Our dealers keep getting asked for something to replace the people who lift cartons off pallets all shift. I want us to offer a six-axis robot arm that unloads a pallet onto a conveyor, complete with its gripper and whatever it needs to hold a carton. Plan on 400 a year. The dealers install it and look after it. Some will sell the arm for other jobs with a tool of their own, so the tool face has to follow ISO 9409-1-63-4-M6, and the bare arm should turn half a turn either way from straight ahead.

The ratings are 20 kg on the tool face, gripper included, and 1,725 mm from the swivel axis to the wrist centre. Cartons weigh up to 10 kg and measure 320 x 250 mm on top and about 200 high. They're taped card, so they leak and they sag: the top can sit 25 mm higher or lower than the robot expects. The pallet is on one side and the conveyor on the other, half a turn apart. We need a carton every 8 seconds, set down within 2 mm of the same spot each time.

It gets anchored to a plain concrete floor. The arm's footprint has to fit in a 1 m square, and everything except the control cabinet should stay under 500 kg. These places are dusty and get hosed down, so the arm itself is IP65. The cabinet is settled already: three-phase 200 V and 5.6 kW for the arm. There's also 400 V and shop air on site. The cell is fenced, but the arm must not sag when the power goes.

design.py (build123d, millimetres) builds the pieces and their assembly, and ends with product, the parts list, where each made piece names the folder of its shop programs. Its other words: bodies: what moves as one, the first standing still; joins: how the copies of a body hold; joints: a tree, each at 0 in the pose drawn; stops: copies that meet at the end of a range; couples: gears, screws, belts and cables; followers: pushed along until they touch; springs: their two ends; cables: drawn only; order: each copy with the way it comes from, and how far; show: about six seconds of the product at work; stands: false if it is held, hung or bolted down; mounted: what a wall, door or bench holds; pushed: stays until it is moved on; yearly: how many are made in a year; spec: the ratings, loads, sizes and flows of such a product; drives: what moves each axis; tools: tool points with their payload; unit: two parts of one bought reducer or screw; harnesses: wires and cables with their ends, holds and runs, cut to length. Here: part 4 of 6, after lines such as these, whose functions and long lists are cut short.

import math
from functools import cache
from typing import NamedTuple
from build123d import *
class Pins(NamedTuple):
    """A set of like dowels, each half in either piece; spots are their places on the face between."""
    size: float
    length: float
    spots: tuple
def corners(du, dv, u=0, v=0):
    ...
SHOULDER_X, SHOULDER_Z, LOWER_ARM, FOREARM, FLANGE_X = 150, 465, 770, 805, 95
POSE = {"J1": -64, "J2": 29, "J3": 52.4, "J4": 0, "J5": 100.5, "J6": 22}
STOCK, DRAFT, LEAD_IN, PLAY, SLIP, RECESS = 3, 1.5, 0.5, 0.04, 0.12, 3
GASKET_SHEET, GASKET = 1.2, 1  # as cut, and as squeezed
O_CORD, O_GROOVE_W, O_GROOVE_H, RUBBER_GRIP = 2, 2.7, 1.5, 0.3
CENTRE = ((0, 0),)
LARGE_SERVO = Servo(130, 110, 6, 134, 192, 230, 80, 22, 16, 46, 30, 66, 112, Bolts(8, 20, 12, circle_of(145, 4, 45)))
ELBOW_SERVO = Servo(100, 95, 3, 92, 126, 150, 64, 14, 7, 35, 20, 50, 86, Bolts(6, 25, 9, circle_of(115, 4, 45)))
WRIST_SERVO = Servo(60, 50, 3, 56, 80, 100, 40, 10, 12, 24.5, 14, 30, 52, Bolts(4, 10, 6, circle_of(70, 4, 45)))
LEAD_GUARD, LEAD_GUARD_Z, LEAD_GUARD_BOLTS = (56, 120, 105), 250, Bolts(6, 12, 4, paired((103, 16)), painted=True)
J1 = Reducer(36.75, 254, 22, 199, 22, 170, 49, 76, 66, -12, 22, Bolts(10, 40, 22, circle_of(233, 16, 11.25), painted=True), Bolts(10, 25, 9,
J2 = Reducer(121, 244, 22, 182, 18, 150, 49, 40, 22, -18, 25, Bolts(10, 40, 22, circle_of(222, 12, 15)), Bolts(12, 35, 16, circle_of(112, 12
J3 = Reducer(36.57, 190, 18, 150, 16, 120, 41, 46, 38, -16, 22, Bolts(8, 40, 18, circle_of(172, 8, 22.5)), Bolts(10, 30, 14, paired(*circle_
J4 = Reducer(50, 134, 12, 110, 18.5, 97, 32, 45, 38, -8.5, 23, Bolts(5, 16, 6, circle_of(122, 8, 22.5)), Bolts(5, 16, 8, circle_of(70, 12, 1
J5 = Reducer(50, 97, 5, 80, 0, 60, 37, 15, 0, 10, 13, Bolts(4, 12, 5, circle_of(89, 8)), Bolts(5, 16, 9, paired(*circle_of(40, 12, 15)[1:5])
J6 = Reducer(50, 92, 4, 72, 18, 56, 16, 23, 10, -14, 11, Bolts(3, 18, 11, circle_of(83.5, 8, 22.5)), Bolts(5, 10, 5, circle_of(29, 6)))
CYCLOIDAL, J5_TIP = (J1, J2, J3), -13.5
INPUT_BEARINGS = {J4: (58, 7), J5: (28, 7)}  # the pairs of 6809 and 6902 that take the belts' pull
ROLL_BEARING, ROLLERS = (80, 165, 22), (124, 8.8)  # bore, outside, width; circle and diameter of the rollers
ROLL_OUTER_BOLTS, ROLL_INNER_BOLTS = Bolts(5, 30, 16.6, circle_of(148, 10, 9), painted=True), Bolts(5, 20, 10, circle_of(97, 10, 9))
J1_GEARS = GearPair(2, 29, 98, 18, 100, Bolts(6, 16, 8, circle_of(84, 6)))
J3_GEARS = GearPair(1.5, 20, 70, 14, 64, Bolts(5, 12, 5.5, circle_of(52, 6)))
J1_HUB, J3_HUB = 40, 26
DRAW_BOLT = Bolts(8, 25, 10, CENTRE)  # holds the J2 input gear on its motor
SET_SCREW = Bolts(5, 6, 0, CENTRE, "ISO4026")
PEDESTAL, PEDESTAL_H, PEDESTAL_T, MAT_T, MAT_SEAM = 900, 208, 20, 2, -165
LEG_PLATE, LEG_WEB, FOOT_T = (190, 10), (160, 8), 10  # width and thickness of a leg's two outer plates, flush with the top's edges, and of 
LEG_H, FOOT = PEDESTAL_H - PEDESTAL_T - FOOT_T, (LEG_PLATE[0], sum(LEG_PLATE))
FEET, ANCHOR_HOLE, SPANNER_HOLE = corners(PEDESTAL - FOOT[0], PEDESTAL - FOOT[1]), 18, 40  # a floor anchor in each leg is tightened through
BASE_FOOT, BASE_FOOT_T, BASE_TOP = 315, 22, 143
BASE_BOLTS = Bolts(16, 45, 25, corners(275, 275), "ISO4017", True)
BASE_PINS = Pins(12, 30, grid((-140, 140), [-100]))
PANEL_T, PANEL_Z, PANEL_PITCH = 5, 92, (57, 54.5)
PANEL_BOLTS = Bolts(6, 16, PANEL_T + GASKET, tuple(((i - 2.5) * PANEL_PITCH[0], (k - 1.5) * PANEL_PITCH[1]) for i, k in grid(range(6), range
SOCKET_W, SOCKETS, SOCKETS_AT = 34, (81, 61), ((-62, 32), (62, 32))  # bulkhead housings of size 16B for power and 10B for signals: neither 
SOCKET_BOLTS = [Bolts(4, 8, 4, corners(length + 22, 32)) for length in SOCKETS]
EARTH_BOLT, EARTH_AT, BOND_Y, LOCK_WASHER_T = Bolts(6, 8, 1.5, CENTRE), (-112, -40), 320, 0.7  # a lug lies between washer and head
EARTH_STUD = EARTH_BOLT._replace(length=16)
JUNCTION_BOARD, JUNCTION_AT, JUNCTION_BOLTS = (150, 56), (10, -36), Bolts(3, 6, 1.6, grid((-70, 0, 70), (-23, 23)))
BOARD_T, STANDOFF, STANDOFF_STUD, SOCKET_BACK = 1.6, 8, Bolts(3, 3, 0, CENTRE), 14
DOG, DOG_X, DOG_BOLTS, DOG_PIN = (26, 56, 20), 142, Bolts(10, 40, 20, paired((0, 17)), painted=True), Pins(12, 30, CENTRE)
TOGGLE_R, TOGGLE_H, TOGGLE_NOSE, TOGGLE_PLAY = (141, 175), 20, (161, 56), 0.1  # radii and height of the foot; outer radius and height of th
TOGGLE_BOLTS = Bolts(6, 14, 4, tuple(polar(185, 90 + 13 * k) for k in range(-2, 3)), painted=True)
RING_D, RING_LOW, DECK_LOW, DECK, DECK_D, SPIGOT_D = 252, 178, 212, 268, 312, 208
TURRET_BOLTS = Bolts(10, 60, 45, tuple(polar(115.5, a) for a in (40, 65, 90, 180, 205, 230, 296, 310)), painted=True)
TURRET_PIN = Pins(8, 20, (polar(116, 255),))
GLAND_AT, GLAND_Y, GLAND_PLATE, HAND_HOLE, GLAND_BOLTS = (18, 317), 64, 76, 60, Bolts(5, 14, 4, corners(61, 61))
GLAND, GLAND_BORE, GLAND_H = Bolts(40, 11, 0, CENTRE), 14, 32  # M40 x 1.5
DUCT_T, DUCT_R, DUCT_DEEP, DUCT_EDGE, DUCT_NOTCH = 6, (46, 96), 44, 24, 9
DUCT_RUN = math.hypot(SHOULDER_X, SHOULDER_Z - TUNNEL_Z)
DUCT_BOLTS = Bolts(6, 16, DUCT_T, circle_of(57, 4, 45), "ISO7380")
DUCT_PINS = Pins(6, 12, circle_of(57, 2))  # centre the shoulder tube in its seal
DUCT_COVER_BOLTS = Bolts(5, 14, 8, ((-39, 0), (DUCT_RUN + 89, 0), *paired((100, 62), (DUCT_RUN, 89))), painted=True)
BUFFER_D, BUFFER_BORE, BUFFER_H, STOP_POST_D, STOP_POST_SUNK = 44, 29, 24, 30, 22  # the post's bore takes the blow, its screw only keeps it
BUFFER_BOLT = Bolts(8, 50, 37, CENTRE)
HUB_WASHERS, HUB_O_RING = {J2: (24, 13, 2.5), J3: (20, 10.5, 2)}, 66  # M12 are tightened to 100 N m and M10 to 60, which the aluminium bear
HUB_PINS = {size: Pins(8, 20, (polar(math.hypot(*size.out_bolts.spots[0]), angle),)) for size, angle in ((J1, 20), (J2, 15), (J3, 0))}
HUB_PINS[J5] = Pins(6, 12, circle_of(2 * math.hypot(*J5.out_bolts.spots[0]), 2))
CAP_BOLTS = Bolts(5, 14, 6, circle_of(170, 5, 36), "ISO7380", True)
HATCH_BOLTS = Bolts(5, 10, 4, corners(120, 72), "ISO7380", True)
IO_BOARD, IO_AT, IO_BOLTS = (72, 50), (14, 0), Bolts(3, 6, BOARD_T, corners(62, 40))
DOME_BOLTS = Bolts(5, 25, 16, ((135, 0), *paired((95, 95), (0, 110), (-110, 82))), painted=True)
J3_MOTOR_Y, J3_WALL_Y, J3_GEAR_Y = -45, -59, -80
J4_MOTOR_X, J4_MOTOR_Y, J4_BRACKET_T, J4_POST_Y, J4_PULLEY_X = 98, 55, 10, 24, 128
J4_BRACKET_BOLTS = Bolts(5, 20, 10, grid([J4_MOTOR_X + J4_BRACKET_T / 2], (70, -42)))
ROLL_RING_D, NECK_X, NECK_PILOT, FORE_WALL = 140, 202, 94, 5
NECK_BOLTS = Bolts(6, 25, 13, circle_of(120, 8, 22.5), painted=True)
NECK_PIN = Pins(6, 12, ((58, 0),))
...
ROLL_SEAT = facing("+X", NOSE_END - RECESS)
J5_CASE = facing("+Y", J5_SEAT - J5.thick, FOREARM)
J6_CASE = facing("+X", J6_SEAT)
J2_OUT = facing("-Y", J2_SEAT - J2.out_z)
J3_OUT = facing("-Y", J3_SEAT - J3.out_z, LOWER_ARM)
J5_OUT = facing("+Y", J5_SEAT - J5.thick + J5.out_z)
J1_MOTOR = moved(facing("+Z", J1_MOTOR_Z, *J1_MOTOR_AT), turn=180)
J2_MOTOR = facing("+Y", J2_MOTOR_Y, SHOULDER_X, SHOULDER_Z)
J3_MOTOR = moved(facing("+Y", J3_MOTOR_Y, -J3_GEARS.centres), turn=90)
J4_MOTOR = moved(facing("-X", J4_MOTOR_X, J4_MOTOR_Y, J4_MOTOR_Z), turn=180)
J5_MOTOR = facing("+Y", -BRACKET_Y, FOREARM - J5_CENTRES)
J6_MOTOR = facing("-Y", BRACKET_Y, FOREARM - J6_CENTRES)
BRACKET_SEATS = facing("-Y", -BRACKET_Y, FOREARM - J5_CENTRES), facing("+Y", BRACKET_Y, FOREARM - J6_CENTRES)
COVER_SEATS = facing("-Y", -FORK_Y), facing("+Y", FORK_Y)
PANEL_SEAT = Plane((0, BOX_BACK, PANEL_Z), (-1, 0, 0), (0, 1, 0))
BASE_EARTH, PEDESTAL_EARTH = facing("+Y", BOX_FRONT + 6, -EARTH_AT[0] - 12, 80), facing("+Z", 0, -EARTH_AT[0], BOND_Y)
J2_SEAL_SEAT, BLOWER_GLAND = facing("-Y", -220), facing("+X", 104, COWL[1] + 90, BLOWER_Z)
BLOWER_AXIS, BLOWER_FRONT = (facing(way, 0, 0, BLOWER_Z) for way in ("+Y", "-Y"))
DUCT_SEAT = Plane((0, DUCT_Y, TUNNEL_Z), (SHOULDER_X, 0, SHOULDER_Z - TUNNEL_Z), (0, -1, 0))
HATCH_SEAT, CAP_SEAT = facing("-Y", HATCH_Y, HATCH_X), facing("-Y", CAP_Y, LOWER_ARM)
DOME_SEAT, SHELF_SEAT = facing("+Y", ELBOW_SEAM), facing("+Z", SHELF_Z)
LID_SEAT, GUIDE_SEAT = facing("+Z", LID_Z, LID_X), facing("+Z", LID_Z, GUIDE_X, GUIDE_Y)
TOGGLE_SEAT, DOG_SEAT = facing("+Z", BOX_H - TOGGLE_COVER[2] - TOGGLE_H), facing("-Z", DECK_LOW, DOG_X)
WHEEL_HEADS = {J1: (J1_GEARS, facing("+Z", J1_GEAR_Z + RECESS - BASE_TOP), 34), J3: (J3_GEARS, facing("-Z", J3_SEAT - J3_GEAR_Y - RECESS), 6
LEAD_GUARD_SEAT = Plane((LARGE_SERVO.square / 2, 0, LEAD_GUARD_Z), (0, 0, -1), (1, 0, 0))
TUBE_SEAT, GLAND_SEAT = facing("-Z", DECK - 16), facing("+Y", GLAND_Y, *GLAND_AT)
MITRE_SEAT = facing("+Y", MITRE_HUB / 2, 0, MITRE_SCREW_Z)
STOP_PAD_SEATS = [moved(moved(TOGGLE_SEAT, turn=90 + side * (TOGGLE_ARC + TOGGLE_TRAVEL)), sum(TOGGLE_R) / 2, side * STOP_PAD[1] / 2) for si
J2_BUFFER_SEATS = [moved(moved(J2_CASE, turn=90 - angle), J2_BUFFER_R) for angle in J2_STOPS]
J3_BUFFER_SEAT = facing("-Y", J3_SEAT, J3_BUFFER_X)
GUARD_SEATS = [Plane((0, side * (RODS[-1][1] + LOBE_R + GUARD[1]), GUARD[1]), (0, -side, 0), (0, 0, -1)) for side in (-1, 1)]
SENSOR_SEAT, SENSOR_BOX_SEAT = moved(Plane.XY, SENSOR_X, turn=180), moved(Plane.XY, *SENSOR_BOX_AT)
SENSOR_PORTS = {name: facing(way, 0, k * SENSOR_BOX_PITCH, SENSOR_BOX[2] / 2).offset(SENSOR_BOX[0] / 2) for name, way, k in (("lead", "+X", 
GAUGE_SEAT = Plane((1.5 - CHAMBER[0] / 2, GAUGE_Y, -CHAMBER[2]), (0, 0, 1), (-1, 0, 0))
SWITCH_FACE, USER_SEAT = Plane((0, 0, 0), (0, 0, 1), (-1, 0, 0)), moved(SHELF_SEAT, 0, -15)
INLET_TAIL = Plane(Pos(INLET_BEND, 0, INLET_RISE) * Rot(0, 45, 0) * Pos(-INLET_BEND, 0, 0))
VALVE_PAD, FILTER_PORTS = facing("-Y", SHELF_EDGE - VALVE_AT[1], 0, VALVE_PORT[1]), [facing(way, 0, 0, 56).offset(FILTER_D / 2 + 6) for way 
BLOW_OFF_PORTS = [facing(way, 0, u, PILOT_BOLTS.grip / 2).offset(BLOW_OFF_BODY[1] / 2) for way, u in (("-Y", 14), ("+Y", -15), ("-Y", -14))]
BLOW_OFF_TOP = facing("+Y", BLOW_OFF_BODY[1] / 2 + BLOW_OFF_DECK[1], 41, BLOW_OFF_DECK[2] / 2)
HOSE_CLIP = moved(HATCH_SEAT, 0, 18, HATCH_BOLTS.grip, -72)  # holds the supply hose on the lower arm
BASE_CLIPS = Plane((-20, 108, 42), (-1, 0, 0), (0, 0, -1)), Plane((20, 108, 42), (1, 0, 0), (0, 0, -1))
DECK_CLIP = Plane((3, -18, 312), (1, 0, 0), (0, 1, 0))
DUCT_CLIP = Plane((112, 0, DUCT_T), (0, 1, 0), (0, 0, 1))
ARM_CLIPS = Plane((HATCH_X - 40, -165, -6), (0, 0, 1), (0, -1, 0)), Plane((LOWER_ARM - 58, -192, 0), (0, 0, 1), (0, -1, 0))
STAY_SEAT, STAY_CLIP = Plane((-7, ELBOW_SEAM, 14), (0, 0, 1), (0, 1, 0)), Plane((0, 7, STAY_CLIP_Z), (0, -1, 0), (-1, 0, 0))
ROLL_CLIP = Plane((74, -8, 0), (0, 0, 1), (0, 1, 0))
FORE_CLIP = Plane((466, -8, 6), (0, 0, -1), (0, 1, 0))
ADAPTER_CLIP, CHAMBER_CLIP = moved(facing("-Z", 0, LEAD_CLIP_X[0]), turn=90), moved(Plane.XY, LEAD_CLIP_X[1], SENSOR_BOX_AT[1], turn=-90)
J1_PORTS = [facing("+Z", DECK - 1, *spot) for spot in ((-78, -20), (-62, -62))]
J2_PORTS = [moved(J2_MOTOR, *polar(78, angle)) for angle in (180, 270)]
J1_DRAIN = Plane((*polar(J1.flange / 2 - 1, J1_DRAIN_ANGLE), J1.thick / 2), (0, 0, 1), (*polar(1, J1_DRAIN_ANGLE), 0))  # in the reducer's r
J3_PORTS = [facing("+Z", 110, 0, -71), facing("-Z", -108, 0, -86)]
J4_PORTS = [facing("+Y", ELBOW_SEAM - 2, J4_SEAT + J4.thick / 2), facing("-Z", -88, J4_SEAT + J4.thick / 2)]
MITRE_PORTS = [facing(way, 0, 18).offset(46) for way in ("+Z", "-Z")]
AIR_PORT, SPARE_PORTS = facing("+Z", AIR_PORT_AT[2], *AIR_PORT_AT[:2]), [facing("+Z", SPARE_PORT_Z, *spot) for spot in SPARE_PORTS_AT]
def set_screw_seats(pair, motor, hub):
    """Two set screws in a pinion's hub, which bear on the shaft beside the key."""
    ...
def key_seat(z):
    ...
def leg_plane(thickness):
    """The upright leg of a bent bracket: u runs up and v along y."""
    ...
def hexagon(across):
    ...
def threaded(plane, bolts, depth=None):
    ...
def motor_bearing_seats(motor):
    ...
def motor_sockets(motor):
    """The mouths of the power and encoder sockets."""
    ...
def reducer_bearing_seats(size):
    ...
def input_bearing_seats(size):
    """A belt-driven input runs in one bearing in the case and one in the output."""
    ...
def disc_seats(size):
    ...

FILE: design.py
def make_blow_off_valve():
    length, height, thickness = BLOW_OFF_DECK
    with BuildPart() as valve:
        raised(Plane.XY, oblong(*BLOW_OFF_BODY, 2), PILOT_BOLTS.grip, edge=1)
        raised(-BLOW_OFF_TOP, oblong(length, thickness, 1, (BLOW_OFF_PILOT[0] - length) / 2), height + 1)
        cleared(facing("+Z", PILOT_BOLTS.grip), PILOT_BOLTS)
        for seat in BLOW_OFF_PORTS:
            threaded(seat, PORT)
    return valve.part


def make_blow_off_pilot():
    (length, height), thickness = BLOW_OFF_PILOT, BLOW_OFF_DECK[2]
    with BuildPart() as pilot:
        raised(Plane.XY, oblong(length, thickness, 2), height, edge=1)
        ring(facing("-Y", -thickness / 2, -6, height - 9), 7, 0, 0, 2)  # manual override
    return pilot.part


def make_blow_off_coil():
    width, height = BLOW_OFF_COIL
    with BuildPart() as coil:
        raised(Plane.XY, oblong(width, width, 3), height, edge=1)
        ring(Plane.XY, 9, 0, height, height + 2)
    return coil.part


def make_blow_off_silencer():
    with BuildPart() as silencer:
        raised(Plane.XY, hexagon(12), 10)
        raised(Plane.XY, annulus(11), BLOW_OFF_PILOT[1], edge=2)
    return silencer.part


def cowl_section(inset=0, roof=HOOD_RISE):
    """Barrel-sided, under an arched roof; it is centred on the blower's axis."""
    x, z, half = COWL_EAVE[0] - inset, COWL_EAVE[1], COWL[0] / 2 - inset
    return Face(Wire([Edge.make_three_point_arc((x, -z), (half, 0), (x, z)), Edge.make_three_point_arc((x, z), (0, z + roof), (-x, z)),
                      Edge.make_three_point_arc((-x, z), (-half, 0), (-x, -z)), Edge.make_line((-x, -z), (x, -z))]))


def make_blower():
    """The side channel's housing on its bed, with the bulkhead for the motor. The axis runs along y, from the grille to the motor."""
    length, r, bed = COWL[1], BLOWER_D / 2, BLOWER_Z - COWL_EAVE[1]
    with BuildPart() as blower:
        raised(facing("+Z", 8), oblong(2 * COWL_EAVE[0], length + 12, 6, 0, length / 2 + 6), bed - 8)
        for spot in corners(2 * COWL_EAVE[0] - 30, length - 50, 0, length / 2):  # feet
            raised(facing("+Z", 0, *spot), oblong(50, 36, 8), 12)
        spun(BLOWER_AXIS, ((0, 40), (30, 40), (36, 110), (r, 120, 20), (r, length + 1), (0, length + 1)))
        raised(BLOWER_FRONT.offset(-length - 12), cowl_section(2, HOOD_RISE - 2), 12)
        raised(facing("+Z", BLOWER_Z, *FILTER_AT), annulus(54), INLET_BOSS_Z - BLOWER_Z, edge=4)
        ring(facing("+Z", INLET_BOSS_Z, *FILTER_AT), INLET_D, 0, -60, 0, Mode.SUBTRACT)
        ring(moved(BLOWER_AXIS, -88, 48, length), 40, INLET_D, 0, 70)  # outlet silencer
    return blower.part


def make_blower_cowl():
    (width, length), (pitch, groove, depth) = COWL, COWL_RIB
    levels = [pitch * k for k in range(-6, 7)]
    with BuildPart() as grooves:
        for z in levels:
            raised(BLOWER_FRONT.offset(-length), oblong(width + 2, groove, 0, 0, z), length)
        raised(BLOWER_FRONT.offset(-length), cowl_section(depth), length - depth, mode=Mode.SUBTRACT)
    with BuildPart() as cowl:  # its ribs run across the front and along both sides
        raised(BLOWER_FRONT.offset(-length), cowl_section(), length, edge=2)
        raised(BLOWER_FRONT.offset(-length), cowl_section(COWL_WALL), length - COWL_WALL, mode=Mode.SUBTRACT)
        raised(facing("+Z", BLOWER_Z + COWL_EAVE[1], 0, length / 2 + COWL_WALL), oblong(width, length, 0), 2 * HOOD_RISE, mode=Mode.SUBTRACT)
        add(grooves.part, mode=Mode.SUBTRACT)
        for z in levels[1:-1]:  # a round grille with a bar down its middle
            slot = math.sqrt(GRILLE_D ** 2 / 4 - z * z) - 3
            for side in (1, -1):
                raised(BLOWER_FRONT.offset(-COWL_WALL), oblong(slot, groove, 0, side * (slot / 2 + 3), z), COWL_WALL, mode=Mode.SUBTRACT)
    return cowl.part


def make_blower_hood():
    (x, z), seat = COWL_EAVE, BLOWER_FRONT.offset(-COWL[1])
    with BuildPart() as hood:
        for inset, mode in ((0, Mode.ADD), (COWL_WALL - 1, Mode.SUBTRACT)):
            arch = Edge.make_three_point_arc((x - inset, z), (0, z + HOOD_RISE - inset), (inset - x, z))
            raised(seat, Face(Wire([arch, Edge.make_line((inset - x, z), (x - inset, z))])), COWL[1] - COWL_WALL - 1, mode=mode)
        ring(facing("+Z", BLOWER_Z, *FILTER_AT), 56, 0, 0, INLET_BOSS_Z, Mode.SUBTRACT)
    return hood.part


def make_blower_fan():
    with BuildPart() as fan:
        ring(BLOWER_AXIS, GRILLE_D + 4, 0, 26, 29)
        ring(BLOWER_AXIS, 40, 0, 10, 40)
        for k in range(9):
            raised(moved(BLOWER_AXIS, up=10, turn=40 * k), oblong(GRILLE_D / 2 - 16, 3, 0, GRILLE_D / 4 + 8), 17)
    return fan.part


def make_blower_motor():
    (d, length), seat = BLOWER_MOTOR, BLOWER_AXIS.offset(COWL[1] + 12)
    with BuildPart() as motor:
        raised(seat, annulus(d + 26), 10)
        raised(seat, annulus(d), length - 10)
        for k in range(12):  # cooling fins
            raised(moved(seat, turn=15 * k), oblong(d + 20, 4, 0), length - 40)
        raised(seat.offset(length - 44), annulus(d + 24), 44, edge=12)
        raised(-BLOWER_GLAND, oblong(70, 64, 6, -20), 50)  # terminal box
    return motor.part


def make_blower_pipe():
    length = FILTER_Z - INLET_BOSS_Z
    with BuildPart() as pipe:
        raised(Plane.XY, annulus(PIPE.size + 3, INLET_D), length)
        raised(facing("+Z", length - 12), hexagon(41) - annulus(INLET_D), 12)
    return pipe.part


def make_filter_catch():
    seat = facing("+X", FILTER_D / 2 + 4, 0, 78)
    with BuildPart() as catch:  # a wire bail on a toggle lever
        raised(seat, oblong(20, 52, 9.5) - oblong(15, 47, 7), 2.5)
        raised(seat.offset(-4), oblong(18, 4, 0), 6)
    return catch.part


def make_blower_filter():
    r = FILTER_D / 2
    with BuildPart() as can:
        spun(Plane.XY, ((0, 0), (26, 0), (26, 16), (r, 26, 10), (r, 88), (r + 4, 88), (r + 4, 112, 8), (0, 120)))
        for port in FILTER_PORTS:
            ring(port, 44, 0, -20, 0)
            threaded(port, PIPE)
        ring(FILTER_PORTS[0], INLET_D, 0, -FILTER_D, 0, Mode.SUBTRACT)
        ring(Plane.XY, INLET_D + 6, 0, 0, 80, Mode.SUBTRACT)
    return can.part


def make_check_valve():
    with BuildPart() as valve:  # keeps the gripper from venting through a blower that has stopped
        ring(Plane.XY, PIPE.size, INLET_D, -PIPE.length, 0)
        raised(Plane.XY, hexagon(41) - annulus(INLET_D), 16)
        ring(Plane.XY, HOSE_TAIL, INLET_D, 16, CHECK_VALVE_L)
    return valve.part

def make_relief_valve():
    with BuildPart() as valve:  # sets the vacuum, and lets cooling air into the blower when the line is shut
        ring(Plane.XY, PIPE.size, INLET_D, -PIPE.length, 0)
        raised(Plane.XY, hexagon(46) - annulus(INLET_D), 12)
        raised(facing("+Z", 12), annulus(44), 46, edge=4)
        ring(Plane.XY, 36, 0, 15, 50, Mode.SUBTRACT)
        for way in ("+X", "+Y"):
            ring(facing(way, 0, 0, 32), 16, 0, -23, 23, Mode.SUBTRACT)
    return valve.part



AT_BASE = Pos(0, 0, PEDESTAL_H)
AT_TURRET = AT_BASE * Rot(0, 0, POSE["J1"] - 90)
AT_ARM = AT_TURRET * Pos(SHOULDER_X, 0, SHOULDER_Z) * Rot(0, POSE["J2"] - 90, 0)
AT_ELBOW = AT_ARM * Pos(LOWER_ARM, 0, 0) * Rot(0, POSE["J3"], 0)
AT_FORE = AT_ELBOW * Rot(POSE["J4"], 0, 0)
AT_WRIST = AT_FORE * Pos(FOREARM, 0, 0) * Rot(0, POSE["J5"], 0)
AT_FLANGE = AT_WRIST * Rot(POSE["J6"], 0, 0)
AT_GRIPPER = AT_FLANGE * Plane((FLANGE_X, 0, 0), (0, 0, -1), (-1, 0, 0)).location
FRAMES = {"base": AT_BASE, "toggle": AT_BASE, "turret": AT_TURRET, "J1 input": AT_TURRET, "J1 rotor": AT_TURRET, "J2 rotor": AT_TURRET, "lower arm": AT_ARM,
          "elbow": AT_ELBOW, "J3 input": AT_ELBOW, "J3 rotor": AT_ELBOW, "J4 input": AT_ELBOW, "J4 rotor": AT_ELBOW,
          "forearm": AT_FORE, "J5 input": AT_FORE, "J5 rotor": AT_FORE, "J6 rotor": AT_FORE, "cross shaft": AT_FORE,
          "wrist": AT_WRIST, "J6 input": AT_WRIST, "flange": AT_FLANGE, "chamber": AT_GRIPPER}


# Assembly. Each step puts its copies on their seats, which are planes in the frame of a body.

PLACES, BODIES, SCREWS, O_RINGS, PRESSED = {}, {body: [] for body in FRAMES}, {}, {}, []
BELOW, CREAM, BLACK, BRIGHT = (0, 0, -1), "#e9e8d0 paint", "#141416 paint", "steel"


def within(seat, plane):
    return Plane(seat.location * plane.location)


def aimed(seat, target, turn=0):
    """The seat, turned until its x axis points at the other seat's axis."""
    spot = seat.to_local_coords(target.origin)
    return moved(seat, turn=math.degrees(math.atan2(spot.Y, spot.X)) + turn)


def on(body, name, *seats):
    copies = []
    for seat in seats:
        PLACES.setdefault(name, []).append(FRAMES[body] * seat.location)
        copies.append(f"{name}-{len(PLACES[name])}")
    BODIES[body] += copies
    return copies


def place_of(copy):
    name, number = copy.rsplit("-", 1)
    return PLACES[name][int(number) - 1]


def point(place, *spot):
    return list((place * Pos(*spot)).position)


def heading(place, *way):
    return list(((place * Pos(*way)).position - place.position).normalized())


def put(copies, travel=60, way=(0, 0, 1)):
    """A step of the order; way is in the first copy's own frame."""
    return {"put": copies, "from": heading(place_of(copies[0]), *way), "travel": travel}


def built(name, steps, travel=60, way=(0, 0, 1)):
    """A group that is built on the bench, and the step that fits it."""
    return [{"group": name, "steps": steps}, {**put(steps[0]["put"], travel, way), "put": ["@" + name]}]


def screwed(body, bolts, *seats):
    """Screws into the tapped faces."""
    size = f"M{bolts.size}x{bolts.length}"
    name = {"ISO4762": "Cap screw", "ISO7380": "Button screw", "ISO4026": "Set screw", "ISO4017": "Hexagon bolt"}[bolts.head] + " " + size + " painted" * bolts.painted
    SCREWS[name] = {"bought": f"{bolts.head} {size}", "finish": CREAM if bolts.painted else "zinc steel"}
    return put(on(body, name, *(moved(seat, *spot, bolts.grip) for seat in seats for spot in bolts.spots)), bolts.length + 15)


def from_aside(body, bolts, seat):
    """A ring of screws round a neck: each comes in radially, then along its hole."""
    step = screwed(body, bolts, seat)
    along = list(Vector(step["from"]) * step["travel"])
    return [{"put": [copy], "path": [along, list(Vector(heading(place_of(copy), *spot, 0)) * 150)]} for copy, spot in zip(step["put"], bolts.spots)]


def ringed(body, bore, seat):
    """An O-ring in its step under the seat."""
    name = f"O ring {bore}"
    O_RINGS[name] = {"bought": f"ORING {bore}x{O_CORD}", "material": "rubber NBR", "finish": "black rubber"}
    return put(on(body, name, seat.offset(-O_GROOVE_H / 2)))


def plugged(body, *ports):
    return [put(on(body, "Grease plug painted", port), 30) for port in ports]


def buffered(body, *seats):
    return [put(on(body, "Stop post", *seats), 30), screwed(body, BUFFER_BOLT, *(seat.offset(-STOP_POST_SUNK) for seat in seats)), put(on(body, "Buffer", *seats), 30)]


def dowelled(body, pins, seat, into):
    """Dowels, pressed into the piece below the seat."""
    copies = on(body, {6: "Dowel", 12: "Large dowel"}[pins.size], *(moved(seat, *spot, -pins.length / 2) for spot in pins.spots))
    PRESSED.extend((copy, into) for copy in copies)
    return put(copies, pins.length)


def clocked(body, pins, seat, into, pivot=(0, 0), above=False):
    """Diamond pins, pressed into the piece below the seat or the one above it. They only keep the two from turning about the pivot, which is a spigot or a round dowel."""
    seats = [aimed(moved(seat, *spot), moved(seat, *pivot)) for spot in pins.spots]
    copies = on(body, f"Diamond pin {pins.size}", *((-spot if above else spot).offset(-pins.length / 2) for spot in seats))
    PRESSED.extend((copy, into) for copy in copies)
    return put(copies, 4 * pins.length)


def located(body, pins, seat, into):
    """A dowel and a diamond pin."""
    pivot, other = pins.spots
    return [dowelled(body, pins._replace(spots=[pivot]), seat, into), clocked(body, pins._replace(spots=[other]), seat, into, pivot)]


def tubed(body, name, liner, seat, low, high):
    """A cable tube with a liner in each end; the ends lie low and high over its seat."""
    tube = put(on(body, name, seat))
    ends = [put(on(body, liner, end), 20) for end in (-seat.offset(low), seat.offset(high))]
    PRESSED.extend((end["put"][0], tube["put"][0]) for end in ends)
    return [tube, *ends]


def small_tubed(body, seat, travel):
    return [*built(f"{body} tube", tubed(body, "Small tube", "Small liner", seat, -SMALL_TUBE[2], SMALL_TUBE_BOLTS.grip), travel), screwed(body, SMALL_TUBE_BOLTS, seat)]


def hub_bolted(name, size, seat):
    """The lower arm on a reducer's output; washers spread the preload on the aluminium."""
    bolts = size.out_bolts
    return [put(on("lower arm", name, *(moved(seat, *spot, bolts.grip) for spot in bolts.spots)), 120), screwed("lower arm", bolts._replace(grip=bolts.grip + HUB_WASHERS[size][2]), seat)]


def earthed(seat, bolt=EARTH_BOLT):
    return [put(on("base", "Earth lock washer", seat)), screwed("base", bolt, seat)]


def covered(body, seat, gasket, cover, bolts):
    return [put(on(body, gasket, seat)), put(on(body, cover, seat.offset(GASKET))), screwed(body, bolts, seat)]


def clipped(body, name, *seats, way=(0, 0, 1), travel=100):
    return [step for seat in seats for step in (put(on(body, name, seat), travel, way), screwed(body, CLIP_BOLT, seat))]


def boarded(body, name, bolts, seat):
    return [put(on(body, "Standoff", *(moved(seat, *spot) for spot in bolts.spots)), 20), put(on(body, name, seat.offset(STANDOFF)), 20), screwed(body, bolts, seat.offset(STANDOFF))]


def servo(name, motor, body, seat, rotor, rotor_seat):
    parts = ("case", "stator", "brake", "encoder", *["terminal box"] * (motor == LARGE_SERVO))
    fixed = [copy for part in parts for copy in on(body, f"{name} {part}", seat)]
    return put(fixed + on(body, f"{name} bearing", *(within(seat, s) for s in motor_bearing_seats(motor))) + on(rotor, f"{name} rotor", rotor_seat), 90)


def reducer(name, size, seat, body, output, output_seat, shaft, shaft_seat, way=(0, 0, 1)):
    copies = on(body, f"{name} case", seat) + on(body, f"{name} bearing", *(within(seat, s) for s in reducer_bearing_seats(size))) + on(output, f"{name} output", output_seat)
    if size in CYCLOIDAL:
        copies += on(output, f"{name} disc", *(within(output_seat, s) for s in disc_seats(size)))
    if size in INPUT_BEARINGS:
        for carrier, frame, bearing in zip((body, output), (seat, output_seat), input_bearing_seats(size)):
            copies += on(carrier, f"{name} input bearing", within(frame, bearing))
    return put(copies + on(shaft, f"{name} input", shaft_seat), 90, way)


def geared(name, size, body, shaft_seat):
    pair, head, _ = WHEEL_HEADS[size]
    return [put(on(body, name, within(shaft_seat, head).offset(-RECESS))), screwed(body, pair.bolts, within(shaft_seat, head))]


def pinned(name, pair, motor, hub, body, rotor_seat):
    tip = rotor_seat.offset(-motor.tip)
    return [put(on(body, name, tip), 40, BELOW), *(screwed(body, SET_SCREW, within(tip, seat).offset(SET_SCREW.length - (hub - motor.shaft + PLAY / 2) / 2)) for seat in set_screw_seats(pair, motor, hub))]


def capped(body, end):
    return [put(on(body, "End disc", end), 20), screwed(body, END_BOLT, end)]


def shafted(name, body, seat, bearing, key):
    """A wrist shaft with its bush, mitre gear, bearings and keys."""
    steps = [put(on(body, name, seat)), put(on(body, "Wire bush", seat.offset(SHAFT_TOE)), 20, BELOW),
             put(on(body, "Mitre shim", seat.offset(MITRE_BACK)), 20, BELOW), put(on(body, "Key", within(seat, key_seat(MITRE_KEY_Z))), 20),
             put(on(body, "Mitre gear", seat), 20, BELOW), screwed(body, MITRE_SCREW, within(seat, MITRE_SEAT).offset(MITRE_SCREW.length - (MITRE_HUB - MITRE_BORE + PLAY / 2) / 2))]
    for z in (bearing, bearing + SHAFT_BEARING[2]):
        outer = Plane(AT_WRIST.inverse() * FRAMES[body] * seat.offset(z).location)
        steps.append(put(on(body, "Shaft bearing inner ring", seat.offset(z)) + on("wrist", "Shaft bearing outer ring", outer), 45))
    return [*steps, put(on(body, "Key", within(seat, key_seat(key))), 20)]


def leg_seats(axis, back, along):
    """A plate of each leg, square to that axis: it stands back from one edge of the top, with its middle so far along from the other."""
    return [facing("-+"[side < 0] + axis, side * (PEDESTAL / 2 - back), end * (PEDESTAL / 2 - along), -PEDESTAL_T - LEG_H / 2)
            for side, end in (corner if axis == "X" else corner[::-1] for corner in corners(2, 2))]


def pedestal_steps():
    """The arm is built and wired on a stand, its base open below, and then set on the pedestal."""
    (plate, wall), (web, thin) = LEG_PLATE, LEG_WEB
    legs = (("Pedestal leg", "Y", 0, plate / 2), ("Pedestal leg", "X", 0, wall + plate / 2), ("Leg web", "X", wall + web - thin, wall + web / 2), ("Leg web", "Y", wall + web, wall + web / 2))
    pedestal = [put(on("base", "Pedestal top", facing("+Z", -PEDESTAL_T))), *({"put": on("base", name, *leg_seats(*seat)), "from": BELOW, "travel": LEG_H} for name, *seat in legs),
                put(on("base", "Pedestal foot", *(facing("+Z", -PEDESTAL_H, *spot) for spot in FEET)), way=BELOW),
                *located("base", BASE_PINS, Plane.XY, "Pedestal top-1"),
                put(on("base", "Front mat", Plane.XY)), put(on("base", "Rear mat", Plane.XY))]
    fixings = on("base", "Base washer", *(facing("+Z", BASE_FOOT_T, *spot) for spot in BASE_BOLTS.spots)) + screwed("base", BASE_BOLTS, Plane.XY)["put"]
    return [*built("pedestal", pedestal, way=BELOW), *({"put": [copy], "path": [[0, 0, 60], [3 * place_of(copy).position.X, 0, 0]]} for copy in fixings)]


def blower_steps():
    blower = facing("+Z", -PEDESTAL_H, *BLOWER_AT)
    can = moved(blower, *FILTER_AT, FILTER_Z, -20)
    line, relief = (within(can, port) for port in FILTER_PORTS)
    unit = [copy for part in ("", " cowl", " hood", " fan", " motor") for copy in on("base", "Blower" + part, blower)]
    unit += on("base", "Blower pipe", moved(blower, *FILTER_AT, INLET_BOSS_Z)) + on("base", "Blower filter", can) + on("base", "Filter catch", *(moved(can, turn=120 * k + 30) for k in range(3)))
    return [put(unit), put(on("base", "Relief valve", relief)), put(on("base", "Check valve", line)), put(on("base", "Hose clamp", line.offset(CHECK_VALVE_L)))]


def base_steps():
    cover = TOGGLE_SEAT.offset(TOGGLE_H)
    return [put(on("base", "Base", Plane.XY)), put(on("base", "Stop pad", *STOP_PAD_SEATS)), put(on("toggle", "Stop toggle", TOGGLE_SEAT)), put(on("base", "Toggle cover", cover)), screwed("base", TOGGLE_BOLTS, cover)]


def connector_steps():
    plate = PANEL_SEAT.offset(GASKET)
    bench = [put(on("base", "Connector plate", plate))]
    for name, spot, bolts in zip(("Base socket", "Signal socket"), SOCKETS_AT, SOCKET_BOLTS):
        bench += [put(on("base", name, moved(plate, *spot, PANEL_T))), screwed("base", bolts, moved(plate, *spot, PANEL_T))]
    bench += [*boarded("base", "Junction board", JUNCTION_BOLTS, -moved(plate, *JUNCTION_AT)), *earthed(-moved(plate, *EARTH_AT), EARTH_STUD)]
    return [put(on("base", "Plate gasket", PANEL_SEAT)), *built("connector plate", bench), screwed("base", PANEL_BOLTS, PANEL_SEAT)]


def bonding_steps():
    stud = moved(PANEL_SEAT, *EARTH_AT, PANEL_BOLTS.grip)
    return [put(on("base", "Earth lock washer", stud)), put(on("base", "Earth nut", stud.offset(EARTH_BOLT.grip))), *earthed(PEDESTAL_EARTH)]


def swivel_steps():
    shaft, rotor, face = aimed(J1_CASE, J1_MOTOR, 180 / J1_GEARS.wheel), aimed(J1_MOTOR, J1_CASE), J1_CASE.offset(J1.out_z)
    guard, mouth = within(J1_MOTOR, LEAD_GUARD_SEAT), DECK - TUBE_SEAT.origin.Z
    tube = built("swivel tube", tubed("turret", "Swivel tube", "Swivel liner", -TUBE_SEAT, mouth - J1_TUBE[2], mouth), way=BELOW)
    return [*built("swivel reducer", [reducer("Swivel reducer", J1, J1_CASE, "base", "turret", J1_CASE, "J1 input", shaft), put(on("base", "Swivel seal", J1_CASE.offset(-J1.depth)), 20, BELOW)]),
            screwed("base", J1.case_bolts, J1_CASE), *plugged("base", within(J1_CASE, J1_DRAIN)),
            *built("swivel ring", [put(on("turret", "Swivel ring", face)), clocked("turret", HUB_PINS[J1], face, "Swivel ring-1", above=True), clocked("turret", TURRET_PIN, facing("+Z", DECK_LOW), "Swivel ring-1")]),
            screwed("turret", J1.out_bolts, face),
            *geared("Swivel wheel", J1, "J1 input", shaft), ringed("turret", SPIGOT_D, facing("+Z", DECK_LOW + O_GROOVE_H)), tube[0],
            *built("turret", [put(on("turret", "Turret", Plane.XY)), dowelled("turret", DOG_PIN, DOG_SEAT, "Turret-1"), put(on("turret", "Stop dog", DOG_SEAT)), screwed("turret", DOG_BOLTS, DOG_SEAT),
                             tube[1], screwed("turret", J1_TUBE_BOLTS, TUBE_SEAT)], J1_TUBE[2]),
            screwed("turret", TURRET_BOLTS, facing("+Z", DECK_LOW)),
            *(put(on("turret", "Grease plug", port)) for port in J1_PORTS + J2_PORTS), ringed("turret", LARGE_SERVO.pilot, J1_MOTOR),
            *built("swivel motor", [servo("Main motor", LARGE_SERVO, "turret", J1_MOTOR, "J1 rotor", rotor), *pinned("Swivel pinion", J1_GEARS, LARGE_SERVO, J1_HUB, "J1 rotor", rotor)]),
            screwed("turret", LARGE_SERVO.bolts, J1_MOTOR), put(on("turret", "Lead guard", -guard.offset(LEAD_GUARD_BOLTS.grip)), way=BELOW), screwed("turret", LEAD_GUARD_BOLTS, guard)]


def shoulder_steps():
    mouth = moved(DUCT_SEAT, DUCT_RUN, up=DUCT_T)
    arm = [put(on("lower arm", "Lower arm", Plane.XY)), put(on("lower arm", "Sealing cap", J2_OUT.offset(RECESS)), way=BELOW), ringed("lower arm", HUB_O_RING, -J2_OUT), ringed("lower arm", HUB_O_RING, -J3_OUT),
           *(clocked("lower arm", HUB_PINS[size], seat, "Lower arm-1", above=True) for size, seat in ((J2, J2_OUT), (J3, J3_OUT)))]
    return [ringed("turret", J2.body, J2_CASE), ringed("turret", LARGE_SERVO.pilot, J2_MOTOR),
            reducer("Shoulder reducer", J2, J2_CASE, "turret", "lower arm", J2_OUT.offset(-J2.out_z), "J2 rotor", J2_CASE), screwed("turret", J2.case_bolts, J2_CASE),
            servo("Main motor", LARGE_SERVO, "turret", J2_MOTOR, "J2 rotor", J2_MOTOR), screwed("turret", LARGE_SERVO.bolts, J2_MOTOR), screwed("J2 rotor", DRAW_BOLT, -J2_MOTOR.offset(-LARGE_SERVO.tip)),
            *buffered("turret", *J2_BUFFER_SEATS),
            *built("lower arm", arm, 200, (0, -1, 0)), *hub_bolted("Shoulder washer", J2, J2_OUT), put(on("lower arm", "Shoulder seal", J2_SEAL_SEAT.offset(-J2_SEAL[2]))),
            *located("turret", DUCT_PINS, DUCT_SEAT, "Turret-1"), put(on("turret", "Duct plate", DUCT_SEAT)), screwed("turret", DUCT_BOLTS, DUCT_SEAT),
            put(on("turret", "Shoulder tube", mouth)), screwed("turret", J2_TUBE_BOLTS, mouth)]


def elbow_steps():
    shaft, rotor = aimed(J3_CASE, J3_MOTOR, 180 / J3_GEARS.wheel), aimed(J3_MOTOR, J3_CASE)
    gearing = built("elbow reducer", [reducer("Elbow reducer", J3, J3_CASE, "elbow", "lower arm", J3_OUT.offset(-J3.out_z), "J3 input", shaft), *geared("Elbow wheel", J3, "J3 input", shaft)])
    bench = [put(on("elbow", "Elbow housing", Plane.XY)), put(on("elbow", "Elbow seal", facing("-Y", J3_WALL_Y + 5))), ringed("elbow", J3.body, J3_CASE), gearing[1], screwed("elbow", J3.case_bolts, J3_CASE),
             *buffered("elbow", J3_BUFFER_SEAT), *plugged("elbow", *J3_PORTS), ringed("elbow", ELBOW_SERVO.pilot - 5, J3_MOTOR.offset(-ELBOW_SERVO.spigot))]
    return [gearing[0], *built("elbow", bench, 90, (0, 1, 0)), *hub_bolted("Elbow washer", J3, J3_OUT),
            *small_tubed("lower arm", J3_OUT.offset(J3.out_bolts.grip), 190),
            *built("elbow motor", [servo("Elbow motor", ELBOW_SERVO, "elbow", J3_MOTOR, "J3 rotor", rotor), *pinned("Elbow pinion", J3_GEARS, ELBOW_SERVO, J3_HUB, "J3 rotor", rotor)], 190),
            screwed("elbow", ELBOW_SERVO.bolts, J3_MOTOR)]


def roll_steps():
    shaft, rotor, face = aimed(J4_CASE, J4_MOTOR), aimed(J4_MOTOR, J4_CASE), J4_CASE.offset(J4.out_z)
    near, posts, root = -rotor.offset(-WRIST_SERVO.shoulder), facing("+Y", J4_POST_Y), facing("+X", NECK_X)
    drive = [put(on("elbow", "Roll motor bracket", J4_MOTOR.offset(-J4_BRACKET_T))), servo("Wrist motor", WRIST_SERVO, "elbow", J4_MOTOR, "J4 rotor", rotor),
             screwed("elbow", WRIST_SERVO.bolts._replace(length=16), J4_MOTOR), put(on("J4 rotor", "Small pulley", near), 30),
             put(on("elbow", "Roll belt", near.offset((PULLEY_L + PULLEY_RIM) / 2)), 30), *capped("J4 rotor", near.offset(PULLEY_L))]
    return [*built("roll reducer", [reducer("Roll reducer", J4, J4_CASE, "elbow", "forearm", J4_CASE, "J4 input", shaft), *geared("Roll pulley", J4, "J4 input", shaft)], 90),
            screwed("elbow", J4.case_bolts, J4_CASE), *plugged("elbow", *J4_PORTS),
            put(on("elbow", "Roll bearing outer ring", ROLL_SEAT) + on("forearm", "Roll bearing inner ring", ROLL_SEAT)), screwed("elbow", ROLL_OUTER_BOLTS, ROLL_SEAT),
            {"group": "roll motor", "steps": drive}, {"put": ["@roll motor"], "path": [list(Vector(heading(AT_ELBOW, *way)) * travel) for way, travel in (((-1, 0, 0), 14.5), ((0, 1, 0), 130))]},
            screwed("elbow", J4_BRACKET_BOLTS, posts), *built("roll ring", [put(on("forearm", "Roll ring", face)), clocked("forearm", NECK_PIN, root, "Roll ring-1")]),
            screwed("forearm", ROLL_INNER_BOLTS, ROLL_SEAT.offset(ROLL_BEARING[2])),
            screwed("forearm", J4.out_bolts, face), *small_tubed("forearm", root.offset(4), 120),
            put(on("forearm", "Forearm", Plane.XY), 30, (1, 0, 0)), *from_aside("forearm", NECK_BOLTS, root),
            *plugged("forearm", AIR_PORT), put(on("forearm", "Blanking plug", *SPARE_PORTS))]


def wrist_steps():
    cross, left, turn = facing("+Y", 0, FOREARM), facing("+Y", WRIST_Y), POSE["J5"] + 180 / MITRE_TEETH
    groove = ABOUT_Y.offset(CROSS_BEARING_Y + 2 * SHAFT_BEARING[2])
    cheek, face, end = CHEEK_Y - CHEEK_BEARING[2], J6_CASE.offset(J6.out_z), J6_CASE.offset(PULLEY_L - J6.depth)
    twist = built("twist shaft", shafted("Twist shaft", "J6 input", moved(ABOUT_X, turn=turn), J6_BEARING_X, J6_SEAT - J6.depth + PULLEY_L / 2))
    shaft = built("cross shaft", shafted("Cross shaft", "cross shaft", cross, CROSS_BEARING_Y, CROSS_SHOULDER + CROSS_HUB[1] / 2))
    body = [put(on("wrist", "Wrist body", Plane.XY)), clocked("wrist", HUB_PINS[J5], J5_OUT, "Wrist body-1", above=True)]
    flange = [put(on("flange", "Tool flange", face)), put(on("flange", "Tube holder", -face.offset(RECESS)), 20), put(on("flange", "Twist tube", -face), 20)]
    hub = [put(on("wrist", "Wrist hub", left)), put(on("wrist", "Cheek bearing inner ring", ABOUT_Y.offset(cheek)) + on("forearm", "Cheek bearing outer ring", cross.offset(cheek)), 30, BELOW),
           shaft[1], put(on("wrist", "Circlip", groove), 30), put(on("wrist", "Cross seal", -groove.offset(CIRCLIP[1] + CROSS_SEAL[2])), 30, BELOW)]
    return [*built("wrist body", body, 130, (1, 0, 0)), *plugged("wrist", *MITRE_PORTS),
            reducer("Bend reducer", J5, J5_CASE, "forearm", "wrist", J5_OUT.offset(-J5.out_z), "J5 input", J5_CASE, BELOW),
            screwed("forearm", J5.case_bolts, facing("-Y", J5_SEAT, FOREARM)),
            put(on("wrist", "Pressure ring", J5_OUT.offset(J5.out_bolts.grip - PRESSURE_RING[2])), 100), screwed("wrist", J5.out_bolts, J5_OUT), *twist,
            reducer("Twist reducer", J6, J6_CASE, "wrist", "flange", J6_CASE, "J6 input", moved(J6_CASE, turn=turn)), put(on("J6 input", "Shaft circlip", moved(end, turn=turn)), 30),
            put(on("wrist", "Nose ring", J6_CASE.offset(J6.thick))), screwed("wrist", J6.case_bolts, J6_CASE), *built("tool flange", flange, TWIST_TUBE_L + 10), screwed("flange", J6.out_bolts, face),
            shaft[0], *built("wrist hub", hub, 80), screwed("wrist", HUB_BOLTS, left)]


def belt_steps(rotor, motor_seat, bracket, belt, driven, pulley_name):
    near = bracket.offset(PULLEY_Y - BRACKET_Y)
    far = moved(near, FOREARM - bracket.origin.X)
    drive = [put(on("forearm", "Belt motor bracket", bracket)), servo("Wrist motor", WRIST_SERVO, "forearm", motor_seat, rotor, motor_seat), screwed("forearm", WRIST_SERVO.bolts, motor_seat)]
    return [*built(f"{belt} motor", drive, 130), screwed("forearm", BRACKET_BOLTS, bracket), put(on(rotor, "Small pulley", near), 30), put(on(driven, pulley_name, far), 30),
            put(on("forearm", belt, near.offset((PULLEY_L + PULLEY_RIM) / 2)), 30), *capped(rotor, near.offset(PULLEY_L)),
            *([put(on(driven, "Shaft circlip", far.offset(CROSS_SHOULDER + CROSS_HUB[1] - PULLEY_Y)), 20)] if driven == "cross shaft" else capped(driven, far.offset(PULLEY_L)))]


def harness_steps():
    """The harnesses are laid first; then each clip is closed round its bundle and screwed down through the opening over it."""
    plate = GLAND_SEAT.offset(GASKET)
    gland = [put(on("turret", "Gland plate", plate)), put(on("turret", "Cable gland", GLAND_SEAT.offset(GLAND_BOLTS.grip))), put(on("turret", "Gland nut", -plate))]
    return [*earthed(BASE_EARTH), *clipped("base", "Harness clip", *BASE_CLIPS), *clipped("turret", "Harness clip", DECK_CLIP, within(DUCT_SEAT, DUCT_CLIP)),
            put(on("turret", "Gland gasket", GLAND_SEAT)), *built("gland", gland), screwed("turret", GLAND_BOLTS, GLAND_SEAT), *clipped("lower arm", "Harness clip", *ARM_CLIPS),
            put(on("elbow", "Harness stay", STAY_SEAT)), screwed("elbow", STAY_BOLTS, STAY_SEAT), *clipped("elbow", "Harness clip", within(STAY_SEAT, STAY_CLIP)),
            *clipped("elbow", "Wrist harness clip", ROLL_CLIP, way=(1, 0, 3)), *clipped("forearm", "Wrist harness clip", FORE_CLIP), put(on("elbow", "User socket", USER_SEAT)),
            put(on("forearm", "Bend tube", facing("+Z", 0, FOREARM)), BEND_TUBE_Y[1], (0, 1, 0)), put(on("flange", "Flange socket", ABOUT_X.offset(FLANGE_X - TOOL_RECESS_H)))]


def cover_steps():
    hatch = HATCH_SEAT.offset(GASKET)
    return [*(step for seat in COVER_SEATS for step in covered("forearm", seat, "Cover gasket", "Side cover", COVER_BOLTS)), *covered("forearm", LID_SEAT, "Lid gasket", "Forearm lid", LID_BOLTS),
            put(on("elbow", "Dome gasket", DOME_SEAT)), put(on("elbow", "Elbow dome", Plane.XY), way=(0, 1, 0)), screwed("elbow", DOME_BOLTS, DOME_SEAT),
            *covered("lower arm", CAP_SEAT, "Cap gasket", "Elbow cap", CAP_BOLTS), put(on("lower arm", "Hatch gasket", HATCH_SEAT)),
            *built("hatch", [put(on("lower arm", "Arm hatch", hatch)), *boarded("lower arm", "IO board", IO_BOLTS, -moved(hatch, *IO_AT))]), screwed("lower arm", HATCH_BOLTS, HATCH_SEAT),
            *covered("turret", DUCT_SEAT.offset(DUCT_T), "Duct gasket", "Duct cover", DUCT_COVER_BOLTS)]

def gripper_steps():
    tool, roof, sole = Plane(AT_FLANGE.inverse() * AT_GRIPPER), facing("+Z", CHAMBER_Z), facing("+Z", CUP_Z)
    bushes, rods = [-moved(tool, *spot, CARRIER_Z) for spot in RODS], [moved(roof, *spot) for spot in RODS]
    inlet, sensor, rod = moved(roof, *INLET_AT), within(roof, SENSOR_SEAT), SPRING_L + BUSH_L
    pad = [put(on("chamber", "Chamber", roof)), put(on("chamber", "Guide rod", *(seat.offset(-ROD_SUNK) for seat in rods))), screwed("chamber", ROD_BOLTS, -roof.offset(-ROD_SUNK)),
           ringed("chamber", CARTON_SWITCH.size + 3, -moved(sole, *CARTON_SWITCH.spots[0], CUP_PLATE_T)),
           put(on("chamber", "Chamber gasket", sole.offset(CUP_PLATE_T)), way=BELOW), put(on("chamber", "Cup plate", sole), way=BELOW), screwed("chamber", CUP_PLATE_BOLTS, -sole.offset(CUP_PLATE_BOLTS.grip)),
           put(on("chamber", "Suction cup", *(moved(sole, *spot) for spot in CUPS)), way=BELOW), *covered("chamber", inlet, "Inlet gasket", "Hose elbow", INLET_BOLTS),
           put(on("chamber", "Hose clamp", within(inlet.offset(GASKET), INLET_TAIL).offset(30))), put(on("chamber", "Air fitting", moved(roof, *BLOW_OFF_AT))),
           put(on("chamber", "Sensor bracket", sensor)), screwed("chamber", SENSOR_BOLTS, sensor), put(on("chamber", "Light switch", sensor), 30, (-1, 0, 0)), screwed("chamber", SENSOR_SCREWS, within(sensor, -SWITCH_FACE)),
           put(on("chamber", "Carton switch", moved(roof, *CARTON_SWITCH.spots[0]))), put(on("chamber", "Vacuum switch", moved(roof, *VACUUM_SWITCH_AT))),
           put(on("chamber", "Sensor box", within(roof, SENSOR_BOX_SEAT))), screwed("chamber", SENSOR_BOX_BOLTS, within(roof, SENSOR_BOX_SEAT)),
           put(on("chamber", "Gauge plug", *(moved(within(roof, GAUGE_SEAT), *spot) for spot in GAUGE_PLUGS.spots)), 20), put(on("chamber", "Gripper spring", *rods), rod + 10)]
    guards, flag = [within(tool, seat) for seat in GUARD_SEATS], moved(tool, FLAG_X, 0, CARRIER_Z + CARRIER_T)
    carrier = [put(on("flange", "Carrier plate", tool.offset(CARRIER_Z))), put(on("flange", "Sensor flag", -flag.offset(FLAG_BOLTS.grip)), way=BELOW), screwed("flange", FLAG_BOLTS, flag)]
    adapter = [put(on("flange", "Adapter plate", tool.offset(-ADAPTER[2]))), clocked("flange", Pins(DOWEL_D, 12, DOWEL_AT), tool.offset(-1), "Adapter plate-1"),
               put(on("flange", "Stop plate", *guards), way=BELOW), screwed("flange", GUARD_BOLTS, *(-seat.offset(GUARD[1]) for seat in guards))]
    return [put(on("flange", "Centring ring", tool.offset(-4)), way=BELOW), *built("adapter", adapter, way=BELOW), screwed("flange", TOOL_BOLTS, -tool),
            *clipped("flange", "Lead clip", within(tool.offset(-ADAPTER[2]), ADAPTER_CLIP), travel=40),
            put(on("flange", "Gripper post", *(moved(tool, *spot, CARRIER_Z + CARRIER_T) for spot in POST_BOLTS.spots)), way=BELOW),
            *built("carrier", carrier, way=BELOW), screwed("flange", POST_BOLTS, -tool.offset(-ADAPTER[2])),
            *(screwed("flange", GUARD_SCREWS, within(seat, leg_plane(GUARD[1]))) for seat in guards),
            put(on("flange", "Ball bush", *bushes)), screwed("flange", BUSH_BOLTS, *bushes), *built("suction pad", pad, way=BELOW),
            put(on("chamber", "Rod cap", *(seat.offset(rod) for seat in rods)), 20), screwed("chamber", ROD_CAP_BOLTS, roof.offset(rod)),
            *clipped("chamber", "Lead clip", within(roof, CHAMBER_CLIP), travel=40)]


def dress_steps():
    top, upright = SHELF_SEAT.offset(PLATE_T), facing("+X", UPRIGHT_X - PLATE_T / 2, 0, SHELF_Z + PLATE_T)
    valve, small = moved(top, *VALVE_AT), moved(upright, *PILOT_AT, PLATE_T)
    tails = [within(valve, facing(way, 0, 0, VALVE_PORT[1])).offset(VALVE_PORT[0]) for way in ("-X", "+X")]
    deck, (*inlets, outlet) = within(small, BLOW_OFF_TOP), (within(small, port) for port in BLOW_OFF_PORTS)
    blow_off = (("valve", small), ("pilot", deck), ("coil", moved(deck, 8, 0, BLOW_OFF_PILOT[1])), ("silencer", moved(deck, -37)))
    valves = [put(on("elbow", "Valve shelf", SHELF_SEAT)), put(on("elbow", "Back plate", facing("+X", BACK_PLATE_X - PLATE_T / 2, 0, SHELF_Z)), way=(0, -1, 0)), screwed("elbow", BACK_PLATE_BOLTS, SHELF_SEAT),
              put(on("elbow", "Valve cheek", facing("-Y", SHELF_EDGE, 0, SHELF_Z + PLATE_T)), way=(0, 1, 0)), screwed("elbow", VALVE_CHEEK_BOLTS._replace(spots=CENTRE), *(-moved(top, *spot) for spot in VALVE_CHEEK_BOLTS.spots)),
              put(on("elbow", "Vacuum valve", valve) + on("elbow", "Valve pilot", valve.offset(VALVE_H)) + on("elbow", "Valve coil", valve.offset(VALVE_H)), way=(0, 1, 0)), screwed("elbow", VALVE_BOLTS, within(valve, VALVE_PAD)),
              put(on("elbow", "Valve upright", upright), way=(0, 1, 0)), screwed("elbow", UPRIGHT_BOLTS._replace(spots=CENTRE), *(-moved(top, *spot) for spot in UPRIGHT_BOLTS.spots)),
              put([copy for part, seat in blow_off for copy in on("elbow", f"Blow off {part}", seat)]), screwed("elbow", PILOT_BOLTS, small),
              put(on("elbow", "Air elbow", outlet), 15), *(put(on("elbow", "Air fitting", port), 10) for port in inlets), *(put(on("elbow", "Hose clamp", tail)) for tail in tails)]
    return [*built("valves", valves), screwed("elbow", SHELF_BOLTS, SHELF_SEAT), put(on("forearm", "Hose guide", GUIDE_SEAT)), screwed("forearm", GUIDE_BOLTS, GUIDE_SEAT),
            put(on("lower arm", "Hose clip", HOSE_CLIP)), screwed("lower arm", HOSE_CLIP_BOLT, HOSE_CLIP)]


ORDER = [*base_steps(), *swivel_steps(), *shoulder_steps(), *elbow_steps(), *roll_steps(), *wrist_steps(),
         *belt_steps("J6 rotor", J6_MOTOR, BRACKET_SEATS[1], "Twist belt", "cross shaft", "Cross pulley"), *belt_steps("J5 rotor", J5_MOTOR, BRACKET_SEATS[0], "Bend belt", "J5 input", "Large pulley"),
         *harness_steps(), *connector_steps(), *cover_steps(), *pedestal_steps(), *bonding_steps(), *blower_steps(), *dress_steps(), *gripper_steps(),
         put(on("chamber", "Carton", facing("+Z", CUP_Z - CUP_H)), way=BELOW)]


# The cabinet holds six 200 V servo stages (12 A rated for J1 and J2, 6 A for J3, 2 A for the wrist), six 24 V brake outputs (1 A, 0.7 A, 0.3 A),
# 5 V 1 A for the encoders and 24 V 1 A for the gripper, each with its own current limit, and a 400 V motor breaker of 4 A for the blower.
# Its stop circuit cuts the servo supply and the brake outputs on two channels.
# Power and brakes run from the large base socket to each motor; each harness has a crimp module of its own in it.
# Encoder signals run from the small socket to the junction board, which adds the backup cell and earths every screen on the connector plate.
# The board in the lower arm hangs on an RS-485 pair; it switches both valves through the socket on the elbow, and reads the gripper's three switches through the one in the tool flange.
# The harnesses are of loose, fine-stranded, greased wires, each marked with its net; each twists over 260 or more along J1 and J3, and 380 along J4.


def encoder_nets(*axes):
    return [net for k in axes for net in ("+5V", "GND", "VBAT", f"SD{k}+", f"SD{k}-", "SCREEN")]


BUS_NETS = ["+24V", "GND", "BUS+", "BUS-", "SCREEN"]
LINK_NETS = ["+5V_IN", "GND", *(net for k in range(1, 7) for net in encoder_nets(k)[3:])]
MAIN_NETS, ARM_NETS = encoder_nets(1, 2), encoder_nets(3, 4, 5, 6)
USER_NETS = ["+24V", "VACUUM", "+24V", "BLOW", "+24V", "TOUCH", "GND", "+24V", "CARTON", "GND", "+24V", "GRIP"]
EARTH_WIRE = "4 mm2 flex green-yellow"
BOX_PINS = {"+24V": (5, "brown"), "TOUCH": (1, "white"), "GND": (7, "blue"), "CARTON": (2, "black"), "GRIP": (3, "grey")}  # on the sensor box's M12 plug
VALVE_NETS, TOOL_CORES = USER_NETS[:4], [(pin, net, colour) for pin, (net, (_, colour)) in enumerate(BOX_PINS.items(), 1)]
USER_PLUG, TOOL_PLUG = AT_ELBOW * facing("+Y", 78, 48, 66).location, AT_FORE * facing("-X", LID_X, 10, 40).location
COLOURS = {"+5V_IN": "red", "+5V": "red", "+24V": "brown", "GND": "blue", "VBAT": "orange", "U": "red", "V": "white", "W": "black"}
MOTORS = {"J1": ("Main motor", 1), "J2": ("Main motor", 2), "J3": ("Elbow motor", 1), "J4": ("Wrist motor", 1), "J5": ("Wrist motor", 3), "J6": ("Wrist motor", 2)}
KEYED = {**dict.fromkeys((1, 2), "the inserts of J2's plugs and sockets are set to another coding position than J1's"), **dict.fromkeys((5, 6), "the J5 branches are too short to reach the J6 motor's sockets")}


def motor_part(axis, part):
    return "{0} {2}-{1}".format(*MOTORS[axis], part)


def at_seat(place, word="out", way=(0, 0, 1)):
    return {"at": point(place, 0, 0, 0), word: heading(place, *way)}


def end_on(copy, seat, by, **words):
    place = place_of(copy) * seat.location
    return {"on": copy, "by": by, **at_seat(place), "row": heading(place, 1, 0, 0), **words}


def earth_contact(u):
    return end_on("Base socket-1", facing("-Z", -SOCKET_BACK, u, -9), "ferrule")


def earth_lug(k):
    place = place_of(f"Earth lock washer-{k}")
    return {"on": f"Earth lock washer-{k}", "by": "ring M6", **at_seat(place * Pos(0, 0, LOCK_WASHER_T), way=(0, -1, 0)), "row": heading(place, 0, 0, 1)}


def motor_ends(k, motor, power, signal):
    """The main motors' plugs are closed over their crimped contacts once these have passed the gland."""
    main = motor == LARGE_SERVO
    words = {"fitted_in_place": main, **({"keyed": KEYED[k]} if k in KEYED else {}), **({"after": "Bend belt-1"} if k == 5 else {})}
    return {f"{word}{k}": end_on(motor_part(f"J{k}", "terminal box" if main else part), seat, by, **words)
            for word, part, seat, by in zip(("motor", "encoder"), ("brake", "encoder"), motor_sockets(motor), (power, signal))}


def motor_wires(k, first, gauge, amps, brake_amps):
    cores = [(f"{phase}{k}", f"{gauge} flex {COLOURS[phase]}", amps) for phase in "UVW"] + [("PE", f"{gauge} flex green-yellow", 0), (f"BRAKE{k}+", "AWG24 flex yellow", brake_amps), (f"BRAKE{k}-", "AWG24 flex violet", brake_amps)]
    return [[net, f"power.{first + pin}", f"motor{k}.{pin}", wire, load] for pin, (net, wire, load) in enumerate(cores, 1)]


def signals(*links):
    """Single wires and screened pairs, each screen's drain on the pin after its pair; a link is its first end, the pins that it skips there, its second end and its nets."""
    pins = [(a, first + pin, b, pin, net) for a, first, b, nets in links for pin, net in enumerate(nets, 1)]
    wires = [[net, f"{a}.{p}", f"{b}.{q}", f"AWG{24 if net in ('+5V', '+5V_IN', 'GND') else 26} flex {COLOURS.get(net, 'grey')}", 0.3] for a, p, b, q, net in pins if net[-1] not in "+-" and net != "SCREEN"]
    pairs = [{"kind": "2x0.14 screened twisted robot cable", "d": 2.6, "from": a, "to": b,
              "cores": [[core, str(p + k), str(q + k), colour, 0.02] for k, (core, colour) in enumerate(((net, "white"), (net[:-1] + "-", "green"), ("SCREEN", "drain")))]}
             for a, p, b, q, net in pins if net[-1] == "+"]
    return wires, pairs


def held(copy):
    """The hold of a clip or of the gland, which closes at its own step."""
    if copy.startswith("Cable gland"):
        return {"by": copy, "after": "@gland", **at_seat(place_of(copy) * Pos(0, 0, GLAND_H - CLIP_W / 2), "along")}
    bundle = {"Harness": MAIN_BUNDLE, "Wrist": WRIST_BUNDLE, "Lead": LEAD_D}[copy.split()[0]]
    return {"by": copy, "after": copy, **at_seat(place_of(copy) * Pos(0, 0, CLIP_BAND + bundle / 2), "along", (0, 1, 0))}


def harness(name, after, ends, clips, runs, power, *links):
    wires, pairs = signals(*links)
    return {"name": name, "after": after, "ends": ends, "holds": {hold: held(copy) for hold, copy in clips.items()}, "runs": runs, "wires": power + wires, "cables": pairs}


def via(frame, *spots):
    return [point(frame, *spot) for spot in spots]


def sleeved(*run):
    return {"via": list(run), "cover": "braid"}


def jacketed(*run):
    """A run in the open, in a watertight sleeve that is potted at the gland and at the plugs."""
    return {"via": list(run), "cover": "sleeve"}


def switch_lead(net, copy, seat, length, *spots):
    """A switch's own cable, with its moulded plug in the sensor box."""
    return {"name": f"{net.capitalize()} lead", "after": "Sensor box-1", "runs": [["switch", length, *via(place_of("Chamber-1"), *spots), "box"]],
            "ends": {"switch": end_on(copy, seat, "lead"), "box": end_on("Sensor box-1", SENSOR_PORTS[net], "M8 3", keyed="each lead is cut to reach its own socket, and marked with its number")},
            "cables": [{"kind": "3x0.14 sensor cable", "d": 3, "from": "switch", "to": "box",
                        "cores": [[core, str(k), pin, colour, 0.03] for k, (core, pin, colour) in enumerate((("+24V", "1", "brown"), ("GND", "3", "blue"), (net, "4", "black")), 1)]}]}


HARNESSES = [
    harness("Signal link", "@connector plate",
            {"socket": end_on("Signal socket-1", facing("-Z", -SOCKET_BACK, 0, -6), "ferrule", pitch=2.9), "board": {"board": "Junction board-1", "ref": "J1"}}, {},
            [["socket", 110, *via(AT_BASE, (-62, 200, 108), (-62, 192, 90), (-62, 202, 70)), "board"]], [], ("socket", 0, "board", LINK_NETS)),
    harness("Main axes", "Twist belt-1",
            {"power": end_on("Base socket-1", facing("-Z", -SOCKET_BACK, -10, -9), "ferrule", pitch=5), "board": {"board": "Junction board-1", "ref": "J2"},
             **motor_ends(1, LARGE_SERVO, "M23 6", "M17 7"), **motor_ends(2, LARGE_SERVO, "M23 6", "M17 7")},
            {"base": "Harness clip-2", "deck": "Cable gland-1"},
            [sleeved("power", 205, *via(AT_BASE, (68, 200, 95), (50, 165, 50)), "base"), ["board", 165, *via(AT_BASE, (20, 170, 40)), "base"],
             sleeved("base", 460, *via(AT_BASE, (20, 55, 30), (10, 14, 62), (4, 0, 150)), *via(AT_TURRET, (0, 10, 255), (8, 28, 306), (16, 62, 317)), "deck"),
             jacketed("deck", 270, *via(AT_TURRET, (40, 150, 305), (95, 200, 305), (150, 200, 328)), "motor2"),
             jacketed("deck", 260, *via(AT_TURRET, (40, 145, 322), (95, 185, 345), (150, 185, 372)), "encoder2"),
             jacketed("deck", 455, *via(AT_TURRET, (8, 140, 350), (-5, 95, 420), (-15, 15, 480), (-60, -30, 515), (-105, -40, 490)), "motor1"),
             jacketed("deck", 435, *via(AT_TURRET, (22, 138, 355), (12, 95, 428), (-12, 35, 495), (-60, 5, 505), (-105, 2, 478)), "encoder1")],
            motor_wires(1, 0, "AWG14", 12, 1) + motor_wires(2, 6, "AWG14", 12, 1), ("board", 0, "encoder1", encoder_nets(1)), ("board", 6, "encoder2", encoder_nets(2))),
    harness("Arm", "Twist belt-1",
